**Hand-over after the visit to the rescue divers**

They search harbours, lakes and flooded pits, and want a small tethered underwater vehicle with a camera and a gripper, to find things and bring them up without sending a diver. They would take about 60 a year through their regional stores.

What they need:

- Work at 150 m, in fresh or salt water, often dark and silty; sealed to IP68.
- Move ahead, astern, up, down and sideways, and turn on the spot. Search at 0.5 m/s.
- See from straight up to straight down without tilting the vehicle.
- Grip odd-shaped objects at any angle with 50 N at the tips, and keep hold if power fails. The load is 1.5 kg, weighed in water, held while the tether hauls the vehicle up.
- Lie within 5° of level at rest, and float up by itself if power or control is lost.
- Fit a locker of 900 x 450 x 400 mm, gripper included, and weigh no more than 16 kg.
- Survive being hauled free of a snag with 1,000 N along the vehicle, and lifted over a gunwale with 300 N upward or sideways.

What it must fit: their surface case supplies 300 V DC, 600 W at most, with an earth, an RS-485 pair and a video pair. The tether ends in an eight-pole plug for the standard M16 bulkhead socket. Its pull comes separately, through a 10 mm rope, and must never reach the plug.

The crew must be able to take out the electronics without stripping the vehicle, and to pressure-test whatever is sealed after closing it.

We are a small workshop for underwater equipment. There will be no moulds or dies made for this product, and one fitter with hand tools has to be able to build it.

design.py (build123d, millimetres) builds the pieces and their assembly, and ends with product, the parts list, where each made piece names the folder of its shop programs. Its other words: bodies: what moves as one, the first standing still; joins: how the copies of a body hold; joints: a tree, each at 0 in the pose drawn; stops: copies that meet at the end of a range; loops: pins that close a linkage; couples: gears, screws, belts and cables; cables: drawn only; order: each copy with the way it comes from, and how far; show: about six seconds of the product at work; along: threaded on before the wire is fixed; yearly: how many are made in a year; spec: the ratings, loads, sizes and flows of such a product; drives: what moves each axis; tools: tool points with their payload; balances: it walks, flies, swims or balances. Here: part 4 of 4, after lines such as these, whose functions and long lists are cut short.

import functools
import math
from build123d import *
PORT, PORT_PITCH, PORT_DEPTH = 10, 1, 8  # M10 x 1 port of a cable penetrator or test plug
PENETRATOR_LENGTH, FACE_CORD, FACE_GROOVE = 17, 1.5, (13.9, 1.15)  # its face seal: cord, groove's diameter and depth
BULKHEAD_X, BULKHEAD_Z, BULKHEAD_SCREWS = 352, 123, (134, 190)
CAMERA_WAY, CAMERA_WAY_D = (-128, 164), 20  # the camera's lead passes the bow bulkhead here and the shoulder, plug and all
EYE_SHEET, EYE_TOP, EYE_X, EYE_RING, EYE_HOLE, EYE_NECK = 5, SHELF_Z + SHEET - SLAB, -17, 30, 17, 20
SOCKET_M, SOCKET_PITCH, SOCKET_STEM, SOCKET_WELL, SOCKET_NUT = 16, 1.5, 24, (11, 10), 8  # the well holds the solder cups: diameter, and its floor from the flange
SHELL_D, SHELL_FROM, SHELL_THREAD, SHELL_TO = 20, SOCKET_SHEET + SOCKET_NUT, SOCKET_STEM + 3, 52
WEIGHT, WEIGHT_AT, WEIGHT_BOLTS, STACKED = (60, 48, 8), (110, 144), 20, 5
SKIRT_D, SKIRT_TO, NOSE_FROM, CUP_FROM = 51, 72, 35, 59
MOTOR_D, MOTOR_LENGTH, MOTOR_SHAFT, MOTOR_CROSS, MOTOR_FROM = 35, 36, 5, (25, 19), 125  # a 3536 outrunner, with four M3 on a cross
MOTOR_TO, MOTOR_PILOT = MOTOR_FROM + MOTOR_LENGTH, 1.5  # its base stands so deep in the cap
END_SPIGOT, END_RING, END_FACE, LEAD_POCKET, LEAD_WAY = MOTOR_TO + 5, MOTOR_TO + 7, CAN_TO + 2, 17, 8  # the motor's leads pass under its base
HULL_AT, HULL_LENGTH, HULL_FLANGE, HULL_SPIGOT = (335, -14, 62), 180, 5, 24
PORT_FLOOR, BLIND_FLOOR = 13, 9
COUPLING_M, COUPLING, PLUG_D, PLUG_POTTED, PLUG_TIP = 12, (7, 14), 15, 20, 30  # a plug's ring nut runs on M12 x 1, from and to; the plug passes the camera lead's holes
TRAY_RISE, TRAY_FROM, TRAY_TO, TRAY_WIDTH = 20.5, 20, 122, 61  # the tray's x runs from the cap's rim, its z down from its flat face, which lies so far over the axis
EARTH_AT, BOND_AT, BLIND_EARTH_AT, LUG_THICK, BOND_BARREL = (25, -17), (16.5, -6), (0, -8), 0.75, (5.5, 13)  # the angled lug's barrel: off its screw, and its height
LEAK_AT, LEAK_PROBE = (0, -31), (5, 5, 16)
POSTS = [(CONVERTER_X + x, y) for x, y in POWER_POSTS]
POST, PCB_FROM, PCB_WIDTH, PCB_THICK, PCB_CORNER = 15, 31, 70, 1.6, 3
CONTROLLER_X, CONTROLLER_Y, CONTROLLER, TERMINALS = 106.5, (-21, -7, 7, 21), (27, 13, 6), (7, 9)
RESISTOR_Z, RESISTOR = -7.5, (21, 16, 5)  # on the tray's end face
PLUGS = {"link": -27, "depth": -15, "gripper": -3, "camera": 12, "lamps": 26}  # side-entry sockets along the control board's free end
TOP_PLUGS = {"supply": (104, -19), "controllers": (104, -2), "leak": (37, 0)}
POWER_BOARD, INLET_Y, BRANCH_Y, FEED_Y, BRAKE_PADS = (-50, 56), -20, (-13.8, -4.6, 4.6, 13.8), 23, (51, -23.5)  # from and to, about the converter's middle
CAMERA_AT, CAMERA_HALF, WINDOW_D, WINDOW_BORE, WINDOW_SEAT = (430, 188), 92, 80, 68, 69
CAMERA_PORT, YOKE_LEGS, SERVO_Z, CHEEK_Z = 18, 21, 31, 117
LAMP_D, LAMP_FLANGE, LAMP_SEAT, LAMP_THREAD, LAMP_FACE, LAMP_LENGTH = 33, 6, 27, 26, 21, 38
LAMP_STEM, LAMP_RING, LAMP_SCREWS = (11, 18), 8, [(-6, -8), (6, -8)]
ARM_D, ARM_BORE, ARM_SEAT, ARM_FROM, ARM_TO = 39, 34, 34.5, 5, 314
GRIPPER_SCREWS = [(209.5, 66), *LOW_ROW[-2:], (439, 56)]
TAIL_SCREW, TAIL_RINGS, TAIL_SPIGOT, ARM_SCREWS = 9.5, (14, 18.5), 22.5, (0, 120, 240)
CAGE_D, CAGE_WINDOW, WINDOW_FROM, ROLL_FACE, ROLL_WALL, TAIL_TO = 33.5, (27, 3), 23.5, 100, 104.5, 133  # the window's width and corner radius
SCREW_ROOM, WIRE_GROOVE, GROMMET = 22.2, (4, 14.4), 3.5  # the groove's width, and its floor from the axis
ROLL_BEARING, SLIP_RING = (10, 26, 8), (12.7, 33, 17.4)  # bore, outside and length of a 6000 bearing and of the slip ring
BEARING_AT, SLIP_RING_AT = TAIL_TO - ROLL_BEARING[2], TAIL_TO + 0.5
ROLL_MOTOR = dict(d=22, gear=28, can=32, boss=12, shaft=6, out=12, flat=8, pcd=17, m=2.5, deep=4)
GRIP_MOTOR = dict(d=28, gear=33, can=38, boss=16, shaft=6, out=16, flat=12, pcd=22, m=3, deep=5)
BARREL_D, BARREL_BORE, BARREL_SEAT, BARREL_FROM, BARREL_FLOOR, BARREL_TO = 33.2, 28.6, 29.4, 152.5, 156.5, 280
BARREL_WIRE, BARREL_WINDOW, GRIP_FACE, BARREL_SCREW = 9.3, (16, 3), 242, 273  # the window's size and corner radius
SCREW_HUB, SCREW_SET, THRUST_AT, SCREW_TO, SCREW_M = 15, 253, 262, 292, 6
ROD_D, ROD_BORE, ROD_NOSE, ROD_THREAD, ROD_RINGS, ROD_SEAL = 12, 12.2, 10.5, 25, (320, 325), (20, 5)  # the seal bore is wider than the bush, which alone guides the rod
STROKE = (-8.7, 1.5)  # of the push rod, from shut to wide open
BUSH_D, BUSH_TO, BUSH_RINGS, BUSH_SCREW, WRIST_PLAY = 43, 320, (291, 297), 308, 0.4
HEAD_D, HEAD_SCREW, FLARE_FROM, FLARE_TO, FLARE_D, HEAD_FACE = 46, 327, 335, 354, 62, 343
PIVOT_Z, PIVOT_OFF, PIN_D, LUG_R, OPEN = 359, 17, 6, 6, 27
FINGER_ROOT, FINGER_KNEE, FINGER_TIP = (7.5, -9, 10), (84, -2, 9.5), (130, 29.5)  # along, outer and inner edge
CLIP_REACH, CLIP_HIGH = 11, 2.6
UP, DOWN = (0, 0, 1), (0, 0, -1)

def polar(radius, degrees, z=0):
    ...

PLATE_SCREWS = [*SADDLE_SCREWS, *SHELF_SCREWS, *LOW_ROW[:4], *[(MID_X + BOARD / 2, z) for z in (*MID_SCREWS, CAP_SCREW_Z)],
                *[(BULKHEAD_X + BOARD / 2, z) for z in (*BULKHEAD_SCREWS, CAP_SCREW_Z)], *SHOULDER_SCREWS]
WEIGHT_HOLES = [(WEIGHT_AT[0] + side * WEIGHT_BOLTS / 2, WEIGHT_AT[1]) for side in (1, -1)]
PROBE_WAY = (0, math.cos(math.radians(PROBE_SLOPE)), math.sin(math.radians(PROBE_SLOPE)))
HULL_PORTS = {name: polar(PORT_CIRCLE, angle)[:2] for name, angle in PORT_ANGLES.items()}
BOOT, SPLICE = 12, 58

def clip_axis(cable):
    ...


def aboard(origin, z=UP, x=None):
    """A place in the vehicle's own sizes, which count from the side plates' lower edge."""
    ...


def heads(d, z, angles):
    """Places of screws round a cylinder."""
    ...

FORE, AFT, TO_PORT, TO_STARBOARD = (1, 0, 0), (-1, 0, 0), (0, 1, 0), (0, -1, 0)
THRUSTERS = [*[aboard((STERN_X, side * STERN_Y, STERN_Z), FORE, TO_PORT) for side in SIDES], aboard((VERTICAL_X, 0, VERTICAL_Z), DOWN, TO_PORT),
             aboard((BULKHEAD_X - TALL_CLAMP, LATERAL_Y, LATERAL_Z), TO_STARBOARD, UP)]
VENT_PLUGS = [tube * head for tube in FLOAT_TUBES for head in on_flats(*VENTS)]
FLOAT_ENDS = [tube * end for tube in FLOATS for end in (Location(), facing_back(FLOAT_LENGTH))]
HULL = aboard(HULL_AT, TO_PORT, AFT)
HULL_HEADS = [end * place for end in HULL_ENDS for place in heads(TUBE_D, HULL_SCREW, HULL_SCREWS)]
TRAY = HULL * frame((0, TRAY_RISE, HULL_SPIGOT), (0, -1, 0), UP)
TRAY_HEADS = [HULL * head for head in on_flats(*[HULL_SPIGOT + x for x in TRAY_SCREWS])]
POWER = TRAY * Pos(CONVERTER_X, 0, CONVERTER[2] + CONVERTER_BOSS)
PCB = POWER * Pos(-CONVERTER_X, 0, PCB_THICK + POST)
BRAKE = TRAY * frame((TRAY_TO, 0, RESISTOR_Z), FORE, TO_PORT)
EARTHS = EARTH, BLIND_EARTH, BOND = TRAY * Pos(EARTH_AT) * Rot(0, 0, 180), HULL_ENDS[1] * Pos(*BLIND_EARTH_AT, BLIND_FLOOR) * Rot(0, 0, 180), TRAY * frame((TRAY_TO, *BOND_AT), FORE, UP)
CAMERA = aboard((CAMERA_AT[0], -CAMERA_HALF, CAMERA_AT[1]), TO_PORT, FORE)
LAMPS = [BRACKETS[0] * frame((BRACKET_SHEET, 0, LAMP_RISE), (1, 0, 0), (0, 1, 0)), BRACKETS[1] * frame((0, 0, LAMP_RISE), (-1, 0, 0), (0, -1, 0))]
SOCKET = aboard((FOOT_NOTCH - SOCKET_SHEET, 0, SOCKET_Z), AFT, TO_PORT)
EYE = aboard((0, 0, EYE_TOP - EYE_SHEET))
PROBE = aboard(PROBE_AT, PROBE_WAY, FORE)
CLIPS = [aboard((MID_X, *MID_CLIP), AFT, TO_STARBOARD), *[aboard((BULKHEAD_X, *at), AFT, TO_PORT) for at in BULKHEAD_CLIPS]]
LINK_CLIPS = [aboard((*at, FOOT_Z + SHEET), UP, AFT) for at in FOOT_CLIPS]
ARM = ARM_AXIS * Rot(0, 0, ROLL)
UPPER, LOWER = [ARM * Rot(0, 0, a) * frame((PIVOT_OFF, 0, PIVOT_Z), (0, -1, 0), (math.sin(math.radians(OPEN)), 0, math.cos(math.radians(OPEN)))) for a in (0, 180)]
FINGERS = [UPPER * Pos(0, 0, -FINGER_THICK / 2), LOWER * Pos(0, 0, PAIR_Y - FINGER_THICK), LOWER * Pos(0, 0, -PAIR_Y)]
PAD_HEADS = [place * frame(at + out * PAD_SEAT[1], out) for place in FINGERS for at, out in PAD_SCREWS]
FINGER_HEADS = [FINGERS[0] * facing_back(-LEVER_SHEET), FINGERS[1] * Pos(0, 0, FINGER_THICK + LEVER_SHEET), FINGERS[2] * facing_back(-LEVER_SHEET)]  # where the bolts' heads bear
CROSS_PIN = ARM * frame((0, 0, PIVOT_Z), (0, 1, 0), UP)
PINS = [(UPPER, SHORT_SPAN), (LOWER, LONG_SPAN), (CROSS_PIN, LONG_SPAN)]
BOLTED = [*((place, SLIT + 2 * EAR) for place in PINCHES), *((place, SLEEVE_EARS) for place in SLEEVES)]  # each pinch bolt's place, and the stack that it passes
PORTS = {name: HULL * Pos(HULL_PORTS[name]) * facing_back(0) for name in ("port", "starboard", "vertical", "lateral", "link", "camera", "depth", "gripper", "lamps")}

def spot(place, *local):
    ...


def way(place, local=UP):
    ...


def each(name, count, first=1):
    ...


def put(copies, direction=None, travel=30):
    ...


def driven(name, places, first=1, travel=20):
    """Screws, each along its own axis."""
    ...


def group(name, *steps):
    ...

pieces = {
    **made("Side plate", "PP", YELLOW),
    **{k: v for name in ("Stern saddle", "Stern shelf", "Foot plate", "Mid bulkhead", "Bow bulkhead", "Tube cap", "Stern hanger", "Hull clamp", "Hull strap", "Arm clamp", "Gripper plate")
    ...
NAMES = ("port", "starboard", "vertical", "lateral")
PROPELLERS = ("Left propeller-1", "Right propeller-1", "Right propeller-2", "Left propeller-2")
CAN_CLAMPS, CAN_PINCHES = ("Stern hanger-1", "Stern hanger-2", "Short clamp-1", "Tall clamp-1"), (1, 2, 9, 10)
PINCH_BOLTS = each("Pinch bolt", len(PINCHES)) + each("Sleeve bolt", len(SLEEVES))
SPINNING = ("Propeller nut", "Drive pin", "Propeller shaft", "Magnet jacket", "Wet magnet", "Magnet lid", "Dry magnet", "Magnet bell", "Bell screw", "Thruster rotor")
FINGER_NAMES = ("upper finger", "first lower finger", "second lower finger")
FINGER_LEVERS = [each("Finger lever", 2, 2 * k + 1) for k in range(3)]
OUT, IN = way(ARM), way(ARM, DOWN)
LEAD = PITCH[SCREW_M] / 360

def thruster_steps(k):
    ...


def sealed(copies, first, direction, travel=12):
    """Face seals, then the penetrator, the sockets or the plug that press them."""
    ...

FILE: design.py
def vent_steps(n, out):
    return [put(f"Vent screw seal-{n}", out, 5), put(f"Vent screw-{n}", out, 15)]


def pinch_steps(n):
    place = BOLTED[n - 1][0]
    head, tip = way(place), way(place, DOWN)
    return [put(f"Pinch washer-{2 * n - 1}", head, 5), put(PINCH_BOLTS[n - 1], head, 40), put(f"Pinch washer-{2 * n}", tip, 10), put(f"Pinch nut-{n}", tip, 10)]


def earth_steps(lug, k, travel=15):
    return [put(copy, way(EARTHS[k]), travel) for copy in (lug, f"Earth lock washer-{k + 1}", f"Earth screw-{k + 1}")]


def float_steps(k):
    ends = [(2 * k + 1 + e, way(FLOAT_ENDS[2 * k + e], DOWN)) for e in (0, 1)]
    return [*[group(f"float cap {n}", put(f"Float cap-{n}"), put(f"Float O-ring-{n}", [-c for c in out], 10)) for n, out in ends],
            group(f"{NAMES[k]} float", put(f"Float tube-{k + 1}"), *[put(f"@float cap {n}", out, 22) for n, out in ends])]


def lamp_steps(k):
    n, ahead, back = k + 1, way(LAMPS[k]), way(LAMPS[k], DOWN)
    return group(f"lamp {n}", put(f"Lamp body-{n}"), put(f"Lamp O-ring-{n}", ahead, 20), put(f"LED module-{n}", ahead, 10), put(f"Lamp lens-{n}", ahead, 25), *vent_steps(len(THRUSTERS) + 1 + n, back))


def finger_steps(k):
    head, tip = way(FINGER_HEADS[k]), way(FINGER_HEADS[k], DOWN)
    levers = [put(copy, way(FINGERS[k], side), 10) for copy, side in zip(FINGER_LEVERS[k], (UP, DOWN))]
    return group(FINGER_NAMES[k], put(f"Finger-{k + 1}"), *levers, put(each("Finger bolt", 3, 3 * k + 1), head, 25), put(each("Finger nut", 3, 3 * k + 1), tip, 10),
                 put(f"Finger pad-{k + 1}", way(FINGERS[k], (0, 1, 0)), 20), *driven("Pad screw", PAD_HEADS[2 * k:2 * k + 2], 2 * k + 1))


def pin_steps(copy, k):
    place = PINS[k][0]
    return [put(copy, way(place), 65), put(f"E-clip-{2 * k + 1}", way(place, (-1, 0, 0)), 8), put(f"E-clip-{2 * k + 2}", way(place, (-1, 0, 0)), 8)]


def via(place, point, heading, body="frame"):
    return [body, spot(place, *point), way(place, Vector(heading).normalized())]


def route(*points):
    """Points of a cable in the open frame: x, y, z and its heading."""
    return [via(aboard((0, 0, 0)), point[:3], point[3]) for point in points]


def cable(d, *points, finish="black rubber"):
    return {"d": d, "finish": finish, "through": list(points)}


def leaves_hull(name):
    return [via(PORTS[name], (0, 0, z), UP) for z in (PLUG_POTTED, PLUG_TIP)]


def enters_hull(name, x=0, y=0):
    return via(HULL, (HULL_PORTS[name][0] + x, HULL_PORTS[name][1] + y, PORT_FLOOR), UP)


def enters_thruster(k):
    return [via(THRUSTERS[k], (0, 0, z), DOWN) for z in (END_FACE + PENETRATOR_LENGTH, END_FACE - PORT_DEPTH)]


def phase_lead(place, y):
    """From the penetrator, under the motor's base and round its rim."""
    rim, level, bend = MOTOR_D / 2 + 0.9, (MOTOR_TO + END_SPIGOT) / 2, 4.5
    return [via(place, (0, y, END_FACE - PORT_DEPTH), DOWN), via(place, (0, y, level + bend), DOWN), via(place, (bend, y, level), FORE), via(place, (rim - bend, y, level), FORE),
            via(place, (rim, y, level - bend), DOWN), via(place, (rim, y, MOTOR_TO - 3.5), DOWN)]


def through_clip(place, d):
    return [via(place, (-CLIP_REACH, y, clip_axis(d)), (0, 1, 0)) for y in (-6, 6)]


def in_hull(place, *local):
    return (HULL.inverse() * place * Pos(*local)).position


def u_turn(start, end, at, bend=7, dip=0):
    """In the hull's own sizes: out along it from start to z = at, round by two bends, or one if they meet, and back to end. Its crown dips under other leads."""
    first, last = [Vector(p.X, p.Y, at) for p in (start, end)]
    over, half = (last - first).normalized(), (last - first).length / 2
    crown = [first + (over + UP) * half] if half < bend + 1 else [first + (over + UP) * bend, last - (over - UP) * bend]
    points = [(start, UP), *[(first, UP)] * (at - start.Z > 0.1), *[(point - (0, dip, 0), over) for point in crown], *[(last, DOWN)] * (at - end.Z > 0.1), (end, DOWN)]
    return [via(HULL, point, heading) for point, heading in points]


def terminal(k, y, height):
    """Of a speed controller."""
    return in_hull(TRAY, CONTROLLER_X + CONTROLLER[0] / 2, CONTROLLER_Y[k] + y, height)


def power_plug(y):
    """Where a lead is crimped, inside its plug."""
    return in_hull(POWER, POWER_BOARD[1] - 8, y, PCB_THICK + 4)


def top_plug(name, dy=0):
    """Its last bend, and the socket."""
    x, y = TOP_PLUGS[name]
    return [via(PCB, (x + 5, y + dy, PCB_THICK + 13), AFT), via(PCB, (x, y + dy, PCB_THICK + 8), DOWN), via(PCB, (x, y + dy, PCB_THICK + 0.5), DOWN)]


def past_tray(start, name, dy):
    """Round the boards' end to an upright socket on the control board."""
    return [*u_turn(start, in_hull(PCB, TRAY_TO - 6, TOP_PLUGS[name][1] + dy, PCB_THICK + 13), TRAY_END), *top_plug(name, dy)]


POLES = ((1, "red plastic"), (-1, "black plastic"))
SPLICE_END, TRAY_END = -LAMP_STEM[1] - SPLICE, HULL_SPIGOT + TRAY_TO
# Beside the converter, with the power board between them and its 300 V parts; in the order of the controllers, each with the bend and the dip of its turn
PHASE_LANES = {"starboard": ((-33.6, 10.2), 19, 13), "port": ((32.5, 13.6), 16, 0), "lateral": ((-32.5, 13.6), 14, 0), "vertical": ((33.6, 10.2), 16, 14)}
SIGNAL_LANES = {"link": 305, "depth": 296, "gripper": 280, "camera": 253, "lamps": 236}  # along the bore, under the control board: degrees round it
BOND_LOOP = [((-22, 11, 167), (-0.3, -1, 0.1)), ((-17, -18, 168), (1, -1, 0)), ((14, -24, 168), (1, 0.1, 0)), ((23, -15, 169), (0, 1, 0))]  # in the blind cap's pocket; it lets the cap come 80 mm off
SPLICED = via(LAMPS[1], (0, 0, SPLICE_END + 16), UP)  # the lamps' three leads are soldered together here
GROOVE_WAY, GRIP_TERMINALS = WIRE_GROOVE[1] + 1, GRIP_FACE - GRIP_MOTOR["gear"] - GRIP_MOTOR["can"] - 4
ROLL_TERMINALS = ROLL_FACE - ROLL_MOTOR["gear"] - ROLL_MOTOR["can"] - 4

cables = [
    cable(6, *leaves_hull("port"), *route((304, -66, 93, (-1, 0.3, 0)), (269, -18, 94, (-0.4, 1, -0.1)), (277, 56, 87, (-0.2, 1, -0.1))), *enters_thruster(0)),
    cable(6, *leaves_hull("starboard"), *route((336, -74, 73, (-1, -0.6, 0.2)), (294, -86, 79, (-1, -0.1, 0.1))), *enters_thruster(1)),
    cable(6, *leaves_hull("vertical"), *route((290, -67, 70, (-1, 0.4, -0.6)), (248, -31, 39, (-1, 0.9, -0.1))), *enters_thruster(2)),
    cable(6, *leaves_hull("lateral"), *route((322, -80, 90, (-1, -0.8, 0.2)), (288, -120, 107, (-0.6, -1, 0.1)), (283, -141, 133, (0.2, 0.1, 1))), *enters_thruster(3)),
    cable(6, *leaves_hull("link"), *route((300, -66, 67, (-0.4, -1, 0)), (223, -142, 52, (-1, -0.3, -0.3)), (164, -137, 32, (-1, 0.6, -0.3))),
          *[via(place, (-CLIP_REACH, y, clip_axis(6)), (0, -1, 0)) for place in LINK_CLIPS[::-1] for y in (6, -6)], *route((155, -9, 49, (-0.2, 0.7, 1))),
          *[via(SOCKET, (0, 0, -z), UP) for z in (SHELL_TO, SOCKET_WELL[1])], finish="yellow rubber"),
    cable(6, *leaves_hull("gripper"), *route((300, -66, 33, (-1, 0.1, 0)), (256, -78, 33, (-1, -0.8, 0.2)), (229, -116, 44, (0.1, -1, 0.3))), via(ARM, (0, 0, -PENETRATOR_LENGTH), UP),
          via(ARM, (0, 0, PORT_DEPTH), UP)),
    cable(6, *leaves_hull("camera"), *route((323, -87, 67, (-0.5, -0.7, 1)), (311, -116, 131, (0.3, -0.4, 1)), (BULKHEAD_X, *CAMERA_WAY, FORE), (424, -131, 182, (1, 0, 0.25))),
          *[via(CAMERA, (CAMERA_PORT, 0, z), UP) for z in (-PENETRATOR_LENGTH, PORT_DEPTH)]),
    cable(4, *leaves_hull("depth"), *route((289, -62, 52, (-1, -0.1, 0.3)), (232, -63, 69, (-1, 0.2, 0.5)), (169, -48, 109, (-0.8, 0.2, 1))), *through_clip(CLIPS[0], 4),
          *route((135, -38, 183, (-1, 0.3, 0.4)), (56, -8, 187, (-1, 0.8, -0.1)), (40, 12, 186, TO_PORT)), via(PROBE, (0, 0, -11), UP)),
    cable(4, *leaves_hull("lamps"), *route((341, -61, 58, (-1, 0, 0.4)), (288, -67, 79, (-1, -0.7, 0.4)), (255, -110, 95, (0.6, -1, 0.1))), via(LAMPS[1], (2, 0, SPLICE_END), UP),
          SPLICED),
    cable(4, SPLICED, via(LAMPS[1], (0, 0, LAMP_FACE), UP)),
    cable(4, *[via(LAMPS[0], (0, 0, z), DOWN) for z in (LAMP_FACE, -LAMP_STEM[1] - BOOT)], *route((289, -32, 266, (0, 0.3, -1)), (316, -20, 246, (1, 0.25, -0.1))), *through_clip(CLIPS[1], 4),
          *through_clip(CLIPS[2], 4), *route((328, -26, 112, (-1, -0.6, -0.6)), (285, -64, 101, (-0.6, -1, -0.1)), (278, -83, 98, (-0.2, -1, -0.1))), via(LAMPS[1], (-2, 0, SPLICE_END), UP),
          SPLICED),

    # In each thruster: the three phases
    *[cable(1.5, *phase_lead(place, y), finish="orange plastic") for place in THRUSTERS for y in (-1.6, 0, 1.6)],

    # In the hull: the thrusters' phases, the signal leads, 300 V, earth and the blind cap's bond; then 24 V and the throttle signals to the controllers, 24 V to the control board, the brake resistor and the leak probe
    *[cable(3, enters_hull(name), *[via(HULL, (14, 27, 30), (1, -0.3, 0.7))] * (name == "port"), *u_turn(Vector(*lane, 50), terminal(k, 0, 2.5), TRAY_END - 2, *loop), finish="orange plastic")
      for k, (name, (lane, *loop)) in enumerate(PHASE_LANES.items())],
    *[cable(2.5, enters_hull(name, 0, -2 * (name == "link")), *u_turn(Vector(polar(34, SIGNAL_LANES[name], 42)), in_hull(PCB, TRAY_TO - 3, y, 4), TRAY_END, 10), finish="grey plastic") for name, y in PLUGS.items()],
    *[cable(2, enters_hull("link", -1.1 * side, 0.2), via(POWER, (POWER_BOARD[0] + 2, INLET_Y + 3 * side, PCB_THICK + 2.5), FORE), finish=colour) for side, colour in POLES],
    cable(2, enters_hull("link", 0, 2.2), via(EARTH, (15, 0, 2.2), AFT), finish="green and yellow plastic"),
    cable(2, via(BOND, (BOND_BARREL[0], 0, BOND_BARREL[1]), UP), *[via(HULL, *point) for point in BOND_LOOP], via(BLIND_EARTH, (15, 0, 2.2), AFT), finish="green and yellow plastic"),
    *[cable(2, *u_turn(power_plug(y - 2 * side), terminal(k, -4 * side, 7), TRAY_END - 2, 8), finish=colour) for k, y in enumerate(BRANCH_Y) for side, colour in POLES],
    *[cable(1.2, *past_tray(terminal(k, 4, 2.5), "controllers", 2 * k - 3), finish="white plastic") for k in range(4)],
    *[cable(1.6, *past_tray(power_plug(FEED_Y - 1.25 * side), "supply", 1.25 * side), finish=colour) for side, colour in POLES],
    *[cable(1.6, *u_turn(in_hull(BRAKE, 2 - RESISTOR[0] / 2, 2.5 + 2.5 * side, RESISTOR[2]), in_hull(POWER, BRAKE_PADS[0], BRAKE_PADS[1] + 2.4 * side, PCB_THICK + 0.8), TRAY_END + 10), finish=colour)
      for side, colour in POLES],
    cable(1.2, via(HULL, (*LEAK_AT, PORT_FLOOR + LEAK_PROBE[2]), UP), via(PCB, (TOP_PLUGS["leak"][0] - 5, 0, PCB_THICK + 13), FORE), *top_plug("leak")[1:], finish="white plastic"),

    # In the camera housing: servo, compass, and the camera's lead, which comes in along the tilt axis
    *[cable(1, via(CAMERA, (CAMERA_PORT - 1.5, y, PORT_DEPTH), UP), via(CAMERA, (6.1, y, 20), AFT), finish=f"{colour} plastic") for y, colour in enumerate(("black", "red", "white"))],
    cable(1.6, via(CAMERA, (CAMERA_PORT, -1.5, PORT_DEPTH), UP), via(CAMERA, (4, -11, 17), AFT), via(CAMERA, (-15, -13, 18), (-1, -0.1, 0.2)), via(CAMERA, (-23.5, -14.5, 29), UP),
          via(CAMERA, (-23, -6, 56), (0, 0.6, 1)), finish="grey plastic"),
    cable(1.6, via(CAMERA, (CAMERA_PORT + 1.5, 0, PORT_DEPTH), UP), via(CAMERA, (24, 0, 46), UP), via(CAMERA, (12, 0, 59), AFT), via(CAMERA, (0, 0, 70), UP, "camera"),
          via(CAMERA, (-1.5, 0, CAMERA_HALF - 16), UP, "camera"), finish="grey plastic"),

    # In the arm: the roll motor's leads, and the grip motor's, up to the slip ring and on from it
    *[cable(1.3, via(ARM, (side, -1.5, PORT_DEPTH), UP), via(ARM, (side, -1.5, WINDOW_FROM - 2), UP), via(ARM, (side * ROLL_MOTOR["d"] / 3, 0, ROLL_TERMINALS), UP), finish=colour) for side, colour in POLES],
    *[cable(1.3, via(ARM, (side, 1.5, PORT_DEPTH), UP), via(ARM, (side, 1.5, WINDOW_FROM - 1), UP), via(ARM, (side, 9, ROLL_TERMINALS - 1), (0, 1, 0.6)), via(ARM, (side, GROOVE_WAY, ROLL_TERMINALS + 14), UP),
            via(ARM, (side, GROOVE_WAY, SLIP_RING_AT), UP), finish=colour) for side, colour in POLES],
    *[cable(1.3, *[via(ARM, (side * BARREL_WIRE, 0, z), UP, "wrist") for z in (SLIP_RING_AT + SLIP_RING[2], GRIP_TERMINALS)], finish=colour) for side, colour in POLES],
]

PER_PLATE = len(PLATE_SCREWS)
ACROSS_WRIST = way(ARM, (1, 0, 0))

order = [
    *float_steps(0), *float_steps(1), *[step for k in range(4) for step in thruster_steps(k)], lamp_steps(0), lamp_steps(1),

    # All wiring is done on the open tray; then the tube slides over it, and the blind cap takes its bond lead as it hangs out of the tube's end
    group("heat sink", put("Board tray-1"), put(["Converter-1", *each("Speed controller", 4)], DOWN, 10), put(each("Converter screw", 4), UP, 20), put("Brake resistor-1", TO_PORT, 10),
          *earth_steps("Bond lug-1", 2), *earth_steps("Earth lug-1", 0)),
    group("power board", put("Power board-1"), put(each("Spacer", 2), DOWN, 10), put(each("Board screw", 2, len(POSTS) + 1), UP, 10)),
    group("tray", put("Penetrator cap-1"), put("Hull O-ring-1", TO_PORT, 15), put("Hull O-ring-2", TO_PORT, 10),
          *sealed([*each("Thruster socket", 4), "Link socket-1", *each("Signal socket", 2), *each("Load socket", 2)], 7, TO_STARBOARD, 20), put("Anode-1", TO_STARBOARD, 20), put("Anode screw-1", TO_STARBOARD, 20),
          put("Leak probe-1", TO_PORT, 15), put("Tray bracket-1", TO_PORT, 20), put(each("Tray bracket screw", 2), TO_PORT, 45), put("@heat sink", TO_PORT, 25), put(each("Tray bracket screw", 2, 3), DOWN, 15),
          put("@power board", DOWN, 10), put(each("Standoff", 4), DOWN, 12), put("Control board-1", DOWN, 10), put(each("Board screw", len(POSTS)), DOWN, 10)),
    group("open hull", put("@tray"), put("Hull tube-1", TO_PORT, 160), *driven("Hull washer", HULL_HEADS[:3], travel=5), *driven("Hull screw", HULL_HEADS[:3]),
          *driven("Tray screw seal", TRAY_HEADS, travel=5), *driven("Tray screw", TRAY_HEADS)),

    group("blind cap", put("Blind cap-1"), put("Hull O-ring-3", TO_STARBOARD, 15), put("Hull O-ring-4", TO_STARBOARD, 10), *sealed("Test plug-1", 16, TO_PORT), *earth_steps("Earth lug-2", 1, 20)),
    group("hull", put("@open hull"), put("@blind cap", TO_PORT, 25), *driven("Hull washer", HULL_HEADS[3:], 4, 5), *driven("Hull screw", HULL_HEADS[3:], 4)),

    group("camera mount", put("Camera cap-1"), put("Camera O-ring-1", TO_PORT, 15), put("Camera O-ring-2", TO_PORT, 10), *sealed("Penetrator-5", 5, TO_STARBOARD), put("Camera yoke-1", TO_PORT, 25),
          put(each("Yoke screw", 2), TO_PORT, 120), {"put": ["Tilt servo-1", "Servo horn-1"], "path": [[0, 22, 0], [45, 0, 0]]}, put(each("Servo screw", 2), TO_PORT, 12), put("Compass-1", FORE, 60),
          put("Camera cradle-1", FORE, 40), put(each("Horn screw", 2), TO_PORT, 12), put("Cradle pin-1", TO_PORT, 15), put("Camera-1", FORE, 20), put(each("Camera screw", 4), FORE, 35)),
    group("far camera cap", put("Camera cap-2"), put("Camera O-ring-3", TO_STARBOARD, 15), put("Camera O-ring-4", TO_STARBOARD, 10), *sealed("Test plug-2", 17, TO_PORT)),
    group("camera housing", put("@camera mount"), put("Camera tube-1", TO_PORT, 115), put("@far camera cap", TO_PORT, 20)),

    group("grip drive", put(["Grip motor-1", "Grip motor shaft-1"]), put("Motor plate-1", OUT, 20), put(each("Grip motor screw", 4), OUT, 25), put("Hub washer-1", OUT, 20), put("Lead screw-1", OUT, 20),
          put("Hub screw-1", ACROSS_WRIST, 10), put(["Thrust bearing-1", "Thrust race-1"], OUT, 45), put("Buffer-1", OUT, 30)),
    group("push rod", put("Push rod-1"), put("Rod O-ring-1", OUT, 50), put("Rod O-ring-2", OUT, 45)),
    group("spindle", put("Wrist spindle-1"), put("Rod bush-1", IN, 65)),
    group("tail", put("Arm tail-1"), put("Arm O-ring-1", OUT, 115), put("Arm O-ring-2", OUT, 110), *sealed("Penetrator-6", 6, IN), *vent_steps(len(THRUSTERS) + 1, IN),
          {"put": ["Roll motor-1", "Roll motor shaft-1"], "path": [way(ARM, (0, 0, -12.2)), way(ARM, (0, 35, 0))]}, put(each("Roll motor screw", 4), OUT, 40)),
    group("barrel", put("Wrist barrel-1"), put(each("Grommet", 2), IN, 40), put(["Slip ring stator-1", "Slip ring rotor-1"], IN, 40),
          put(["Roll bearing-1", "Roll bearing inner ring-1"], IN, 22), put("Tolerance ring-1", IN, 12), put("Clutch hub-1", IN, 12)),
    group("nose bush", put("Nose bush-1"), put("Arm O-ring-4", IN, 15), put("Arm O-ring-3", IN, 10)),
    *[finger_steps(k) for k in range(3)],
    group("gripper", put("@tail"), put("@barrel", OUT, 30), put("@grip drive", OUT, 120), put("@push rod", OUT, 20), put("@spindle", OUT, 125),
          *driven("Barrel screw", [ARM * p for p in heads(BARREL_D, 0, ARM_SCREWS)]), put("Spindle O-ring-1", OUT, 55), put("Spindle O-ring-2", OUT, 50),
          put("Rod seal-1", OUT, 40), put("Arm tube-1", OUT, 350), put("Arm clamp-1", IN, 100), put("Arm clamp-2", OUT, 170), put("@nose bush", OUT, 85),
          *driven("Arm screw", [ARM * p for _ in (TAIL_SCREW, BUSH_SCREW) for p in heads(ARM_D, 0, ARM_SCREWS)]),
          put("Gripper head-1", OUT, 50), *driven("Head screw", [ARM * p for p in heads(HEAD_D, 0, (90, 270))]),
          put("@upper finger", OUT, 30), put("@first lower finger", OUT, 30), put("@second lower finger", OUT, 30), *pin_steps("Short pin-1", 0), *pin_steps("Long pin-1", 1), *pin_steps("Long pin-2", 2),
          put("Gripper plate-1", TO_STARBOARD, 20), put(each("Clamp washer", 2), TO_STARBOARD, 5), put(each("Arm clamp screw", 2) + each("Clamp screw", 2, 21), TO_STARBOARD, 30),
          *pinch_steps(7), *pinch_steps(8)),

    group("stern", put("Foot plate-1"), *[put(copy, UP, 50) for copy in each("Trim weight", STACKED)],
          put(each("Weight washer", len(WEIGHT_HOLES)), DOWN, 10), put(each("Weight bolt", len(WEIGHT_HOLES)), DOWN, 60), put(each("Weight nut", len(WEIGHT_HOLES)), UP, 15),
          put("Socket bracket-1", AFT, 20), put(each("Socket screw", 4), AFT, 20), put("Tether socket-1", AFT, 30), put("Socket nut-1", FORE, 25), put("Socket cap-1", AFT, 20),
          put("Back shell-1", FORE, 15), {"put": ["Socket potting-1"], "in_place": "poured"}, put(each("Link clip", 2), UP, 10), put(each("Clip screw", 2, 4), UP, 20)),
    group("float block", put("Float block-1"), put(each("Block insert", 2), FORE, 25)),
    group("middle", put("Mid bulkhead-1"), put("@float block", AFT, 20), put(each("Block washer", 2), FORE, 5), put(each("Block screw", 2), FORE, 35), put("Towing eye-1", FORE, 215),
          put("@vertical thruster", FORE, 20), put(each("Clamp screw", 4, 9), AFT, 30),
          put("@port thruster", AFT, 70), put("@starboard thruster", AFT, 70), put(each("Clamp screw", 8), AFT, 30)),
    group("bow", put("Bow bulkhead-1"), put(each("Cable clip", 2, 2), AFT, 10), put(each("Clip screw", 2, 2), AFT, 20), put(each("Hull clamp", 2), AFT, 20), put(each("Clamp screw", 4, 17), FORE, 30),
          put("@lateral thruster", AFT, 60), put(each("Clamp screw", 4, 13), FORE, 30),
          put("Lamp bracket-1", UP, 10), put(each("Bracket screw", 2), UP, 20), put("Lamp bracket-2", DOWN, 10), put(each("Bracket screw", 2, 3), DOWN, 20),
          put("@lamp 2", FORE, 25), put(each("Lamp screw", 2, 3), AFT, 25), put("Lamp splice-1", AFT, 12)),
    group("shelf", put("Stern shelf-1"), put("Probe holder-1", UP, 10), put(each("Holder screw", 2), UP, 20), put("Depth probe-1", PROBE_WAY, 15)),
    *[group(f"{side} shoulder", put(f"{side.capitalize()} shoulder-1"), put(f"Trim float-{k + 1}", AFT, 130)) for k, side in enumerate(NAMES[:2])],

    group("starboard side", put("Side plate-2"), put("@starboard shoulder", TO_PORT, 20), put(each("Plate screw", 3, 2 * PER_PLATE - 2), TO_STARBOARD, 30),
          put("@gripper", TO_PORT, 20), put(each("Gripper screw", len(GRIPPER_SCREWS)), TO_STARBOARD, 30)),

    put("Side plate-1"), put("@bow", TO_STARBOARD, 20), put("@middle", TO_STARBOARD, 20), put("@stern", DOWN, 100), put("@shelf", AFT, 200),
    put(each("Plate screw", 7, 3) + each("Plate screw", 2, 11), TO_PORT, 30),
    put(each("Eye washer", 2), UP, 10), put(each("Eye bolt", 2), UP, 40), put(each("Eye nut", 2), DOWN, 12), put("Cable clip-1", AFT, 10), put("Clip screw-1", AFT, 20),
    put("@port float", AFT, 380), put("@starboard float", AFT, 380),
    *[{"put": [copy], "path": [way(place, (0, 0, 18)), [-20, 0, 0], [0, 0, 85]]} for name in ("Vent seal", "Vent plug") for copy, place in zip(each(name, 4), VENT_PLUGS)],
    put(each("Tube cap", 4), UP, 60), put(each("Cap washer", 4), UP, 30), put(each("Cap screw", 4), UP, 55),
    put("@lamp 1", FORE, 25), put(each("Lamp screw", 2), AFT, 25), put("Cable boot-1", AFT, 12),
    put(each("Stern saddle", 2), AFT, 45), put("@port shoulder", FORE, 140), put(each("Plate screw", 2) + ["Plate screw-10"] + each("Plate screw", 4, 13), TO_PORT, 30),
    # The camera's plug is fed through the starboard shoulder and the bow bulkhead as that side goes on
    put("@camera housing", TO_STARBOARD, 280), put("@starboard side", TO_STARBOARD, 110), put(each("Plate screw", PER_PLATE - 3, PER_PLATE + 1), TO_STARBOARD, 30),
    # The hull goes in shut and tested, and the nine leads are plugged in last; unplugged, it drops out again
    put("@hull", DOWN, 110), put(each("Hull strap", 2), DOWN, 60), *[step for n in range(3, 7) for step in pinch_steps(n)],
    put([*each("Thruster plug", 4), "Link plug-1", "Signal plug-1", "Small plug-1", "Gripper plug-1", "Lamp plug-1"], TO_STARBOARD, 12),
]

product = {
    "name": "RB-150 tethered search ROV with gripper",
    "yearly": 60,
    "pieces": pieces,
    "bodies": {
        "frame": ["Side plate-1"],
        # The two halves of each magnet coupling, which slip at 0.75 N m, count as one body
        **{f"{name} propeller": [PROPELLERS[k], *each("Thrust washer", 2, 2 * k + 1), *[f"{piece}-{k + 1}" for piece in SPINNING]]
           for k, name in enumerate(NAMES)},
        "camera": ["Servo horn-1", "Camera cradle-1", "Cradle pin-1", "Camera-1", *each("Horn screw", 2), *each("Camera screw", 4)],
        "wrist": ["Roll motor shaft-1", "Clutch hub-1", "Tolerance ring-1", "Wrist barrel-1", "Roll bearing inner ring-1", "Slip ring rotor-1", *each("Grommet", 2), "Grip motor-1", "Motor plate-1",
                  "Hub washer-1", "Thrust race-1", "Buffer-1", "Rod bush-1", "Wrist spindle-1", "Rod seal-1", "Gripper head-1", "Short pin-1", "Long pin-1",
                  *each("Grip motor screw", 4), *each("Barrel screw", 3), *each("Spindle O-ring", 2), *each("Head screw", 2), *each("E-clip", 4)],
        "lead screw": ["Grip motor shaft-1", "Lead screw-1", "Hub screw-1", "Thrust bearing-1"],
        "push rod": ["Push rod-1", "Long pin-2", *each("Rod O-ring", 2), *each("E-clip", 2, 5)],
        **{name: [f"Finger-{k + 1}", f"Finger pad-{k + 1}", *each("Pad screw", 2, 2 * k + 1), *FINGER_LEVERS[k], *each("Finger bolt", 3, 3 * k + 1), *each("Finger nut", 3, 3 * k + 1)] for k, name in enumerate(FINGER_NAMES)},
    },
    # The bushes are sold oversize for a reamed seat, and the shaft's shoulders keep them in. Set screws and all screws inside the housings go in with thread locker.
    "joins": [
        *[[f"{a}-{n}", f"{b}-{n}", how] for n in range(1, 5) for a, b, how in (
            ("Duct bush", "Duct", "press"), ("Cup bush", "Barrier cup", "press"), ("Magnet jacket", "Propeller shaft", "glue"), ("Wet magnet", "Propeller shaft", "glue"),
            ("Magnet lid", "Magnet jacket", "glue"), ("Dry magnet", "Magnet bell", "glue"))],
        *[[washer, f"Propeller shaft-{k // 2 + 1}", "glue"] for k, washer in enumerate(each("Thrust washer", 8))],
        # Each clamp holds by friction: some 380 N, against 34 N of thrust
        *[[clamp, f"Motor can-{k + 1}", "clamp"] for k, clamp in enumerate(CAN_CLAMPS)],
        *[[clamp, "Arm tube-1", "clamp"] for clamp in each("Arm clamp", 2)],
        *[[unit, "Board tray-1", "glue"] for unit in (*each("Speed controller", 4), "Brake resistor-1")],
        *[[insert, "Float block-1", "glue"] for insert in each("Block insert", 2)],
        *[["Socket potting-1", wall, "glue"] for wall in ("Tether socket-1", "Back shell-1")],
        *[["Tolerance ring-1", seat, "press"] for seat in ("Wrist barrel-1", "Clutch hub-1")],
        *[[f"LED module-{n}", f"Lamp body-{n}", "glue"] for n in (1, 2)],
        ["Cable boot-1", "Lamp body-1", "glue"], ["Lamp splice-1", "Lamp body-2", "glue"], ["Compass-1", "Camera yoke-1", "glue"], ["Depth probe-1", "Probe holder-1", "glue"],
        ["Cradle pin-1", "Camera cradle-1", "glue"], ["Slip ring rotor-1", "Wrist barrel-1", "glue"], ["Rod bush-1", "Wrist spindle-1", "press"],
        ["Leak probe-1", "Penetrator cap-1", "glue"], ["Power board-1", "Converter-1", "solder"],
    ],
    "joints": [
        *[{"name": f"{name} propeller", "type": "hinge", "on": "frame", "moves": f"{name} propeller", "at": spot(t, 0, 0, CUP_FROM), "axis": way(t)} for name, t in zip(NAMES, THRUSTERS)],
        {"name": "camera tilt", "type": "hinge", "on": "frame", "moves": "camera", "at": spot(CAMERA, 0, 0, CAMERA_HALF), "axis": list(TO_PORT), "range": [-90, 90]},
        {"name": "wrist roll", "type": "hinge", "on": "frame", "moves": "wrist", "at": spot(ARM, 0, 0, ARM_TO), "axis": OUT},
        {"name": "grip", "type": "hinge", "on": "wrist", "moves": "lead screw", "at": spot(ARM, 0, 0, THRUST_AT), "axis": OUT, "range": [round(-mm / LEAD) for mm in STROKE[::-1]]},
        {"name": "push rod", "type": "slide", "on": "wrist", "moves": "push rod", "at": spot(ARM, 0, 0, ROD_RINGS[0]), "axis": OUT, "range": list(STROKE)},
        *[{"name": name, "type": "hinge", "on": "wrist", "moves": name, "at": spot(place, 0, 0, 0), "axis": way(place), "range": [-6, OPEN + 1]} for name, place in zip(FINGER_NAMES, (UPPER, LOWER, LOWER))],
    ],
    "stops": [{"joint": "push rod", "at": at, "between": ["Push rod-1", stop]} for at, stop in zip(STROKE, ("Buffer-1", "Rod bush-1"))],
    "couples": [{"follows": "push rod", "drive": "grip", "ratio": -LEAD, "between": ["Push rod-1", "Lead screw-1"]}],
    "loops": [{"type": "slot", "between": [name, "push rod"], "at": spot(CROSS_PIN, 0, 0, 0), "axis": way(CROSS_PIN), "along": ACROSS_WRIST} for name in FINGER_NAMES],
    "drives": [
        *[{"joint": f"{name} propeller", "by": [f"Thruster stator-{k + 1}", f"Thruster rotor-{k + 1}"], "rated": 0.25, "peak": 0.3, "speed": 27000} for k, name in enumerate(NAMES)],
        {"joint": "camera tilt", "by": ["Tilt servo-1", "Servo horn-1"], "rated": 0.06, "peak": 0.18, "speed": 60},
        {"joint": "wrist roll", "by": ["Roll motor-1", "Roll motor shaft-1"], "rated": 1, "peak": 1.8, "speed": 72},
        {"joint": "grip", "by": ["Grip motor-1", "Grip motor shaft-1"], "rated": 0.6, "peak": 0.9, "speed": 720},
    ],
    # The payload is a weight in water, which the jaws hold while the tether hauls. Swimming, it carries 0.3 kg, 15 degrees nose down: no thruster trims its pitch.
    "tools": [{"on": "Gripper head-1", "at": spot(ARM, 0, 0, PIVOT_Z + FINGER_KNEE[0]), "payload_kg": 1.5}],
    "balances": True,  # it swims; the stern thrusters lie 63 mm under its centre of drag, so it runs level up to a quarter of their thrust and climbs beyond, against the vertical thruster
    # Rails: 300 V 1.9 A from the tether's socket, potted in its back shell, by the link plug and the power board's sealed 3.15 A fuse to the converter; 47 uF at its pins damp the tether's 100 uH (5 ohm against 1.5,
    #   so nothing rings), and a surge diode stands behind them. Its 24 V 25 A go through a 10 A fuse each to the four speed controllers (6.3 A, and 18 A in all) and through a 3 A fuse to the control board,
    #   which makes 12 V 0.5 A for the camera and 5 V 1 A for logic, servo and sensors. A thermistor at the converter's post lets the controller cut the thrust back when it is run in air.
    # Braking: above 27.5 V the power board switches the brake resistor (12 A) across the rail, which takes a rotor's 5 J in 15 ms.
    # Thrusters: one speed controller and one 3 x 1 mm2 cable each. Roll motor (0.36 A) and grip motor (1 A, through the slip ring): one current-limited DRV8871 each, by the gripper cable.
    # Lamps (0.7 A): the dimmer transistor, by the lamp cable and the splice. Camera, tilt servo and compass: by the camera cable. Depth probe: I2C, by its own cable. Leak probe: an input.
    # Video: the camera's 75 ohm signal goes through a balun on the control board to the tether's video pair, whose return wire is also the RS-485 link's common.
    # Plugs: gripper (pins 1 to 4) and lamps (5 and 6) have 6 pins; camera and depth probe have 8, with 5 V, ground and I2C on the same ones. So a plug that fits a wrong socket takes no harm there.
    # Earth: the tether's earth core bonds the socket's shell and ends on the tray. All bonds lie dry: the tray is screwed to the tube's bare bore, its bracket to the cap's bare floor, and a lead goes to the blind cap.
    #   Outside, nylon washers keep the anodising whole, and the zinc anode, on bare metal, is eaten in place of the hull.
    #   The surface case watches the insulation of the 300 V, which reach no other housing. They lie in the middle of the hull, 12 mm and more over the leak probe's underside.
    # Stop: the switch in the surface case cuts the tether's 300 V and so all drives; without the RS-485 link the watchdog stops them in 0.5 s. No axis has a brake or an encoder.
    "cables": cables,
    "order": order,
    "show": [
        {"light": True, "move": {"port propeller": 1080, "starboard propeller": -1080, "vertical propeller": 720, "camera tilt": 45}, "seconds": 1.5, "steady": True},
        {"move": {"lateral propeller": 720, "grip": 3120}, "seconds": 1.5},
        {"move": {"port propeller": 0, "starboard propeller": 0, "vertical propeller": -720, "camera tilt": -45, "wrist roll": 105}, "seconds": 2},
        {"move": {"lateral propeller": 0, "camera tilt": 0, "grip": -500}, "seconds": 1.5},
    ],
    "spec": {
        "grams": 12000,
        "volts": 300, "watts": 600, "ip": 68,
        "loads": [{"on": "Towing eye-1", "newtons": newtons, "way": list(toward), "at": spot(EYE, EYE_X - EYE_HOLE / 2, 0, EYE_SHEET / 2)}
                  for newtons, toward in ((1000, AFT), (300, UP), (300, TO_PORT))],  # a snagged vehicle hauled free; twice its weight, over a gunwale
        "work": [{"drive": "grip", "by": "motor", "out": "upper finger", "travel": OPEN, "newtons": 50 * FINGER_TIP[0], "rated": 600}],  # 50 N at the tip
    },
}
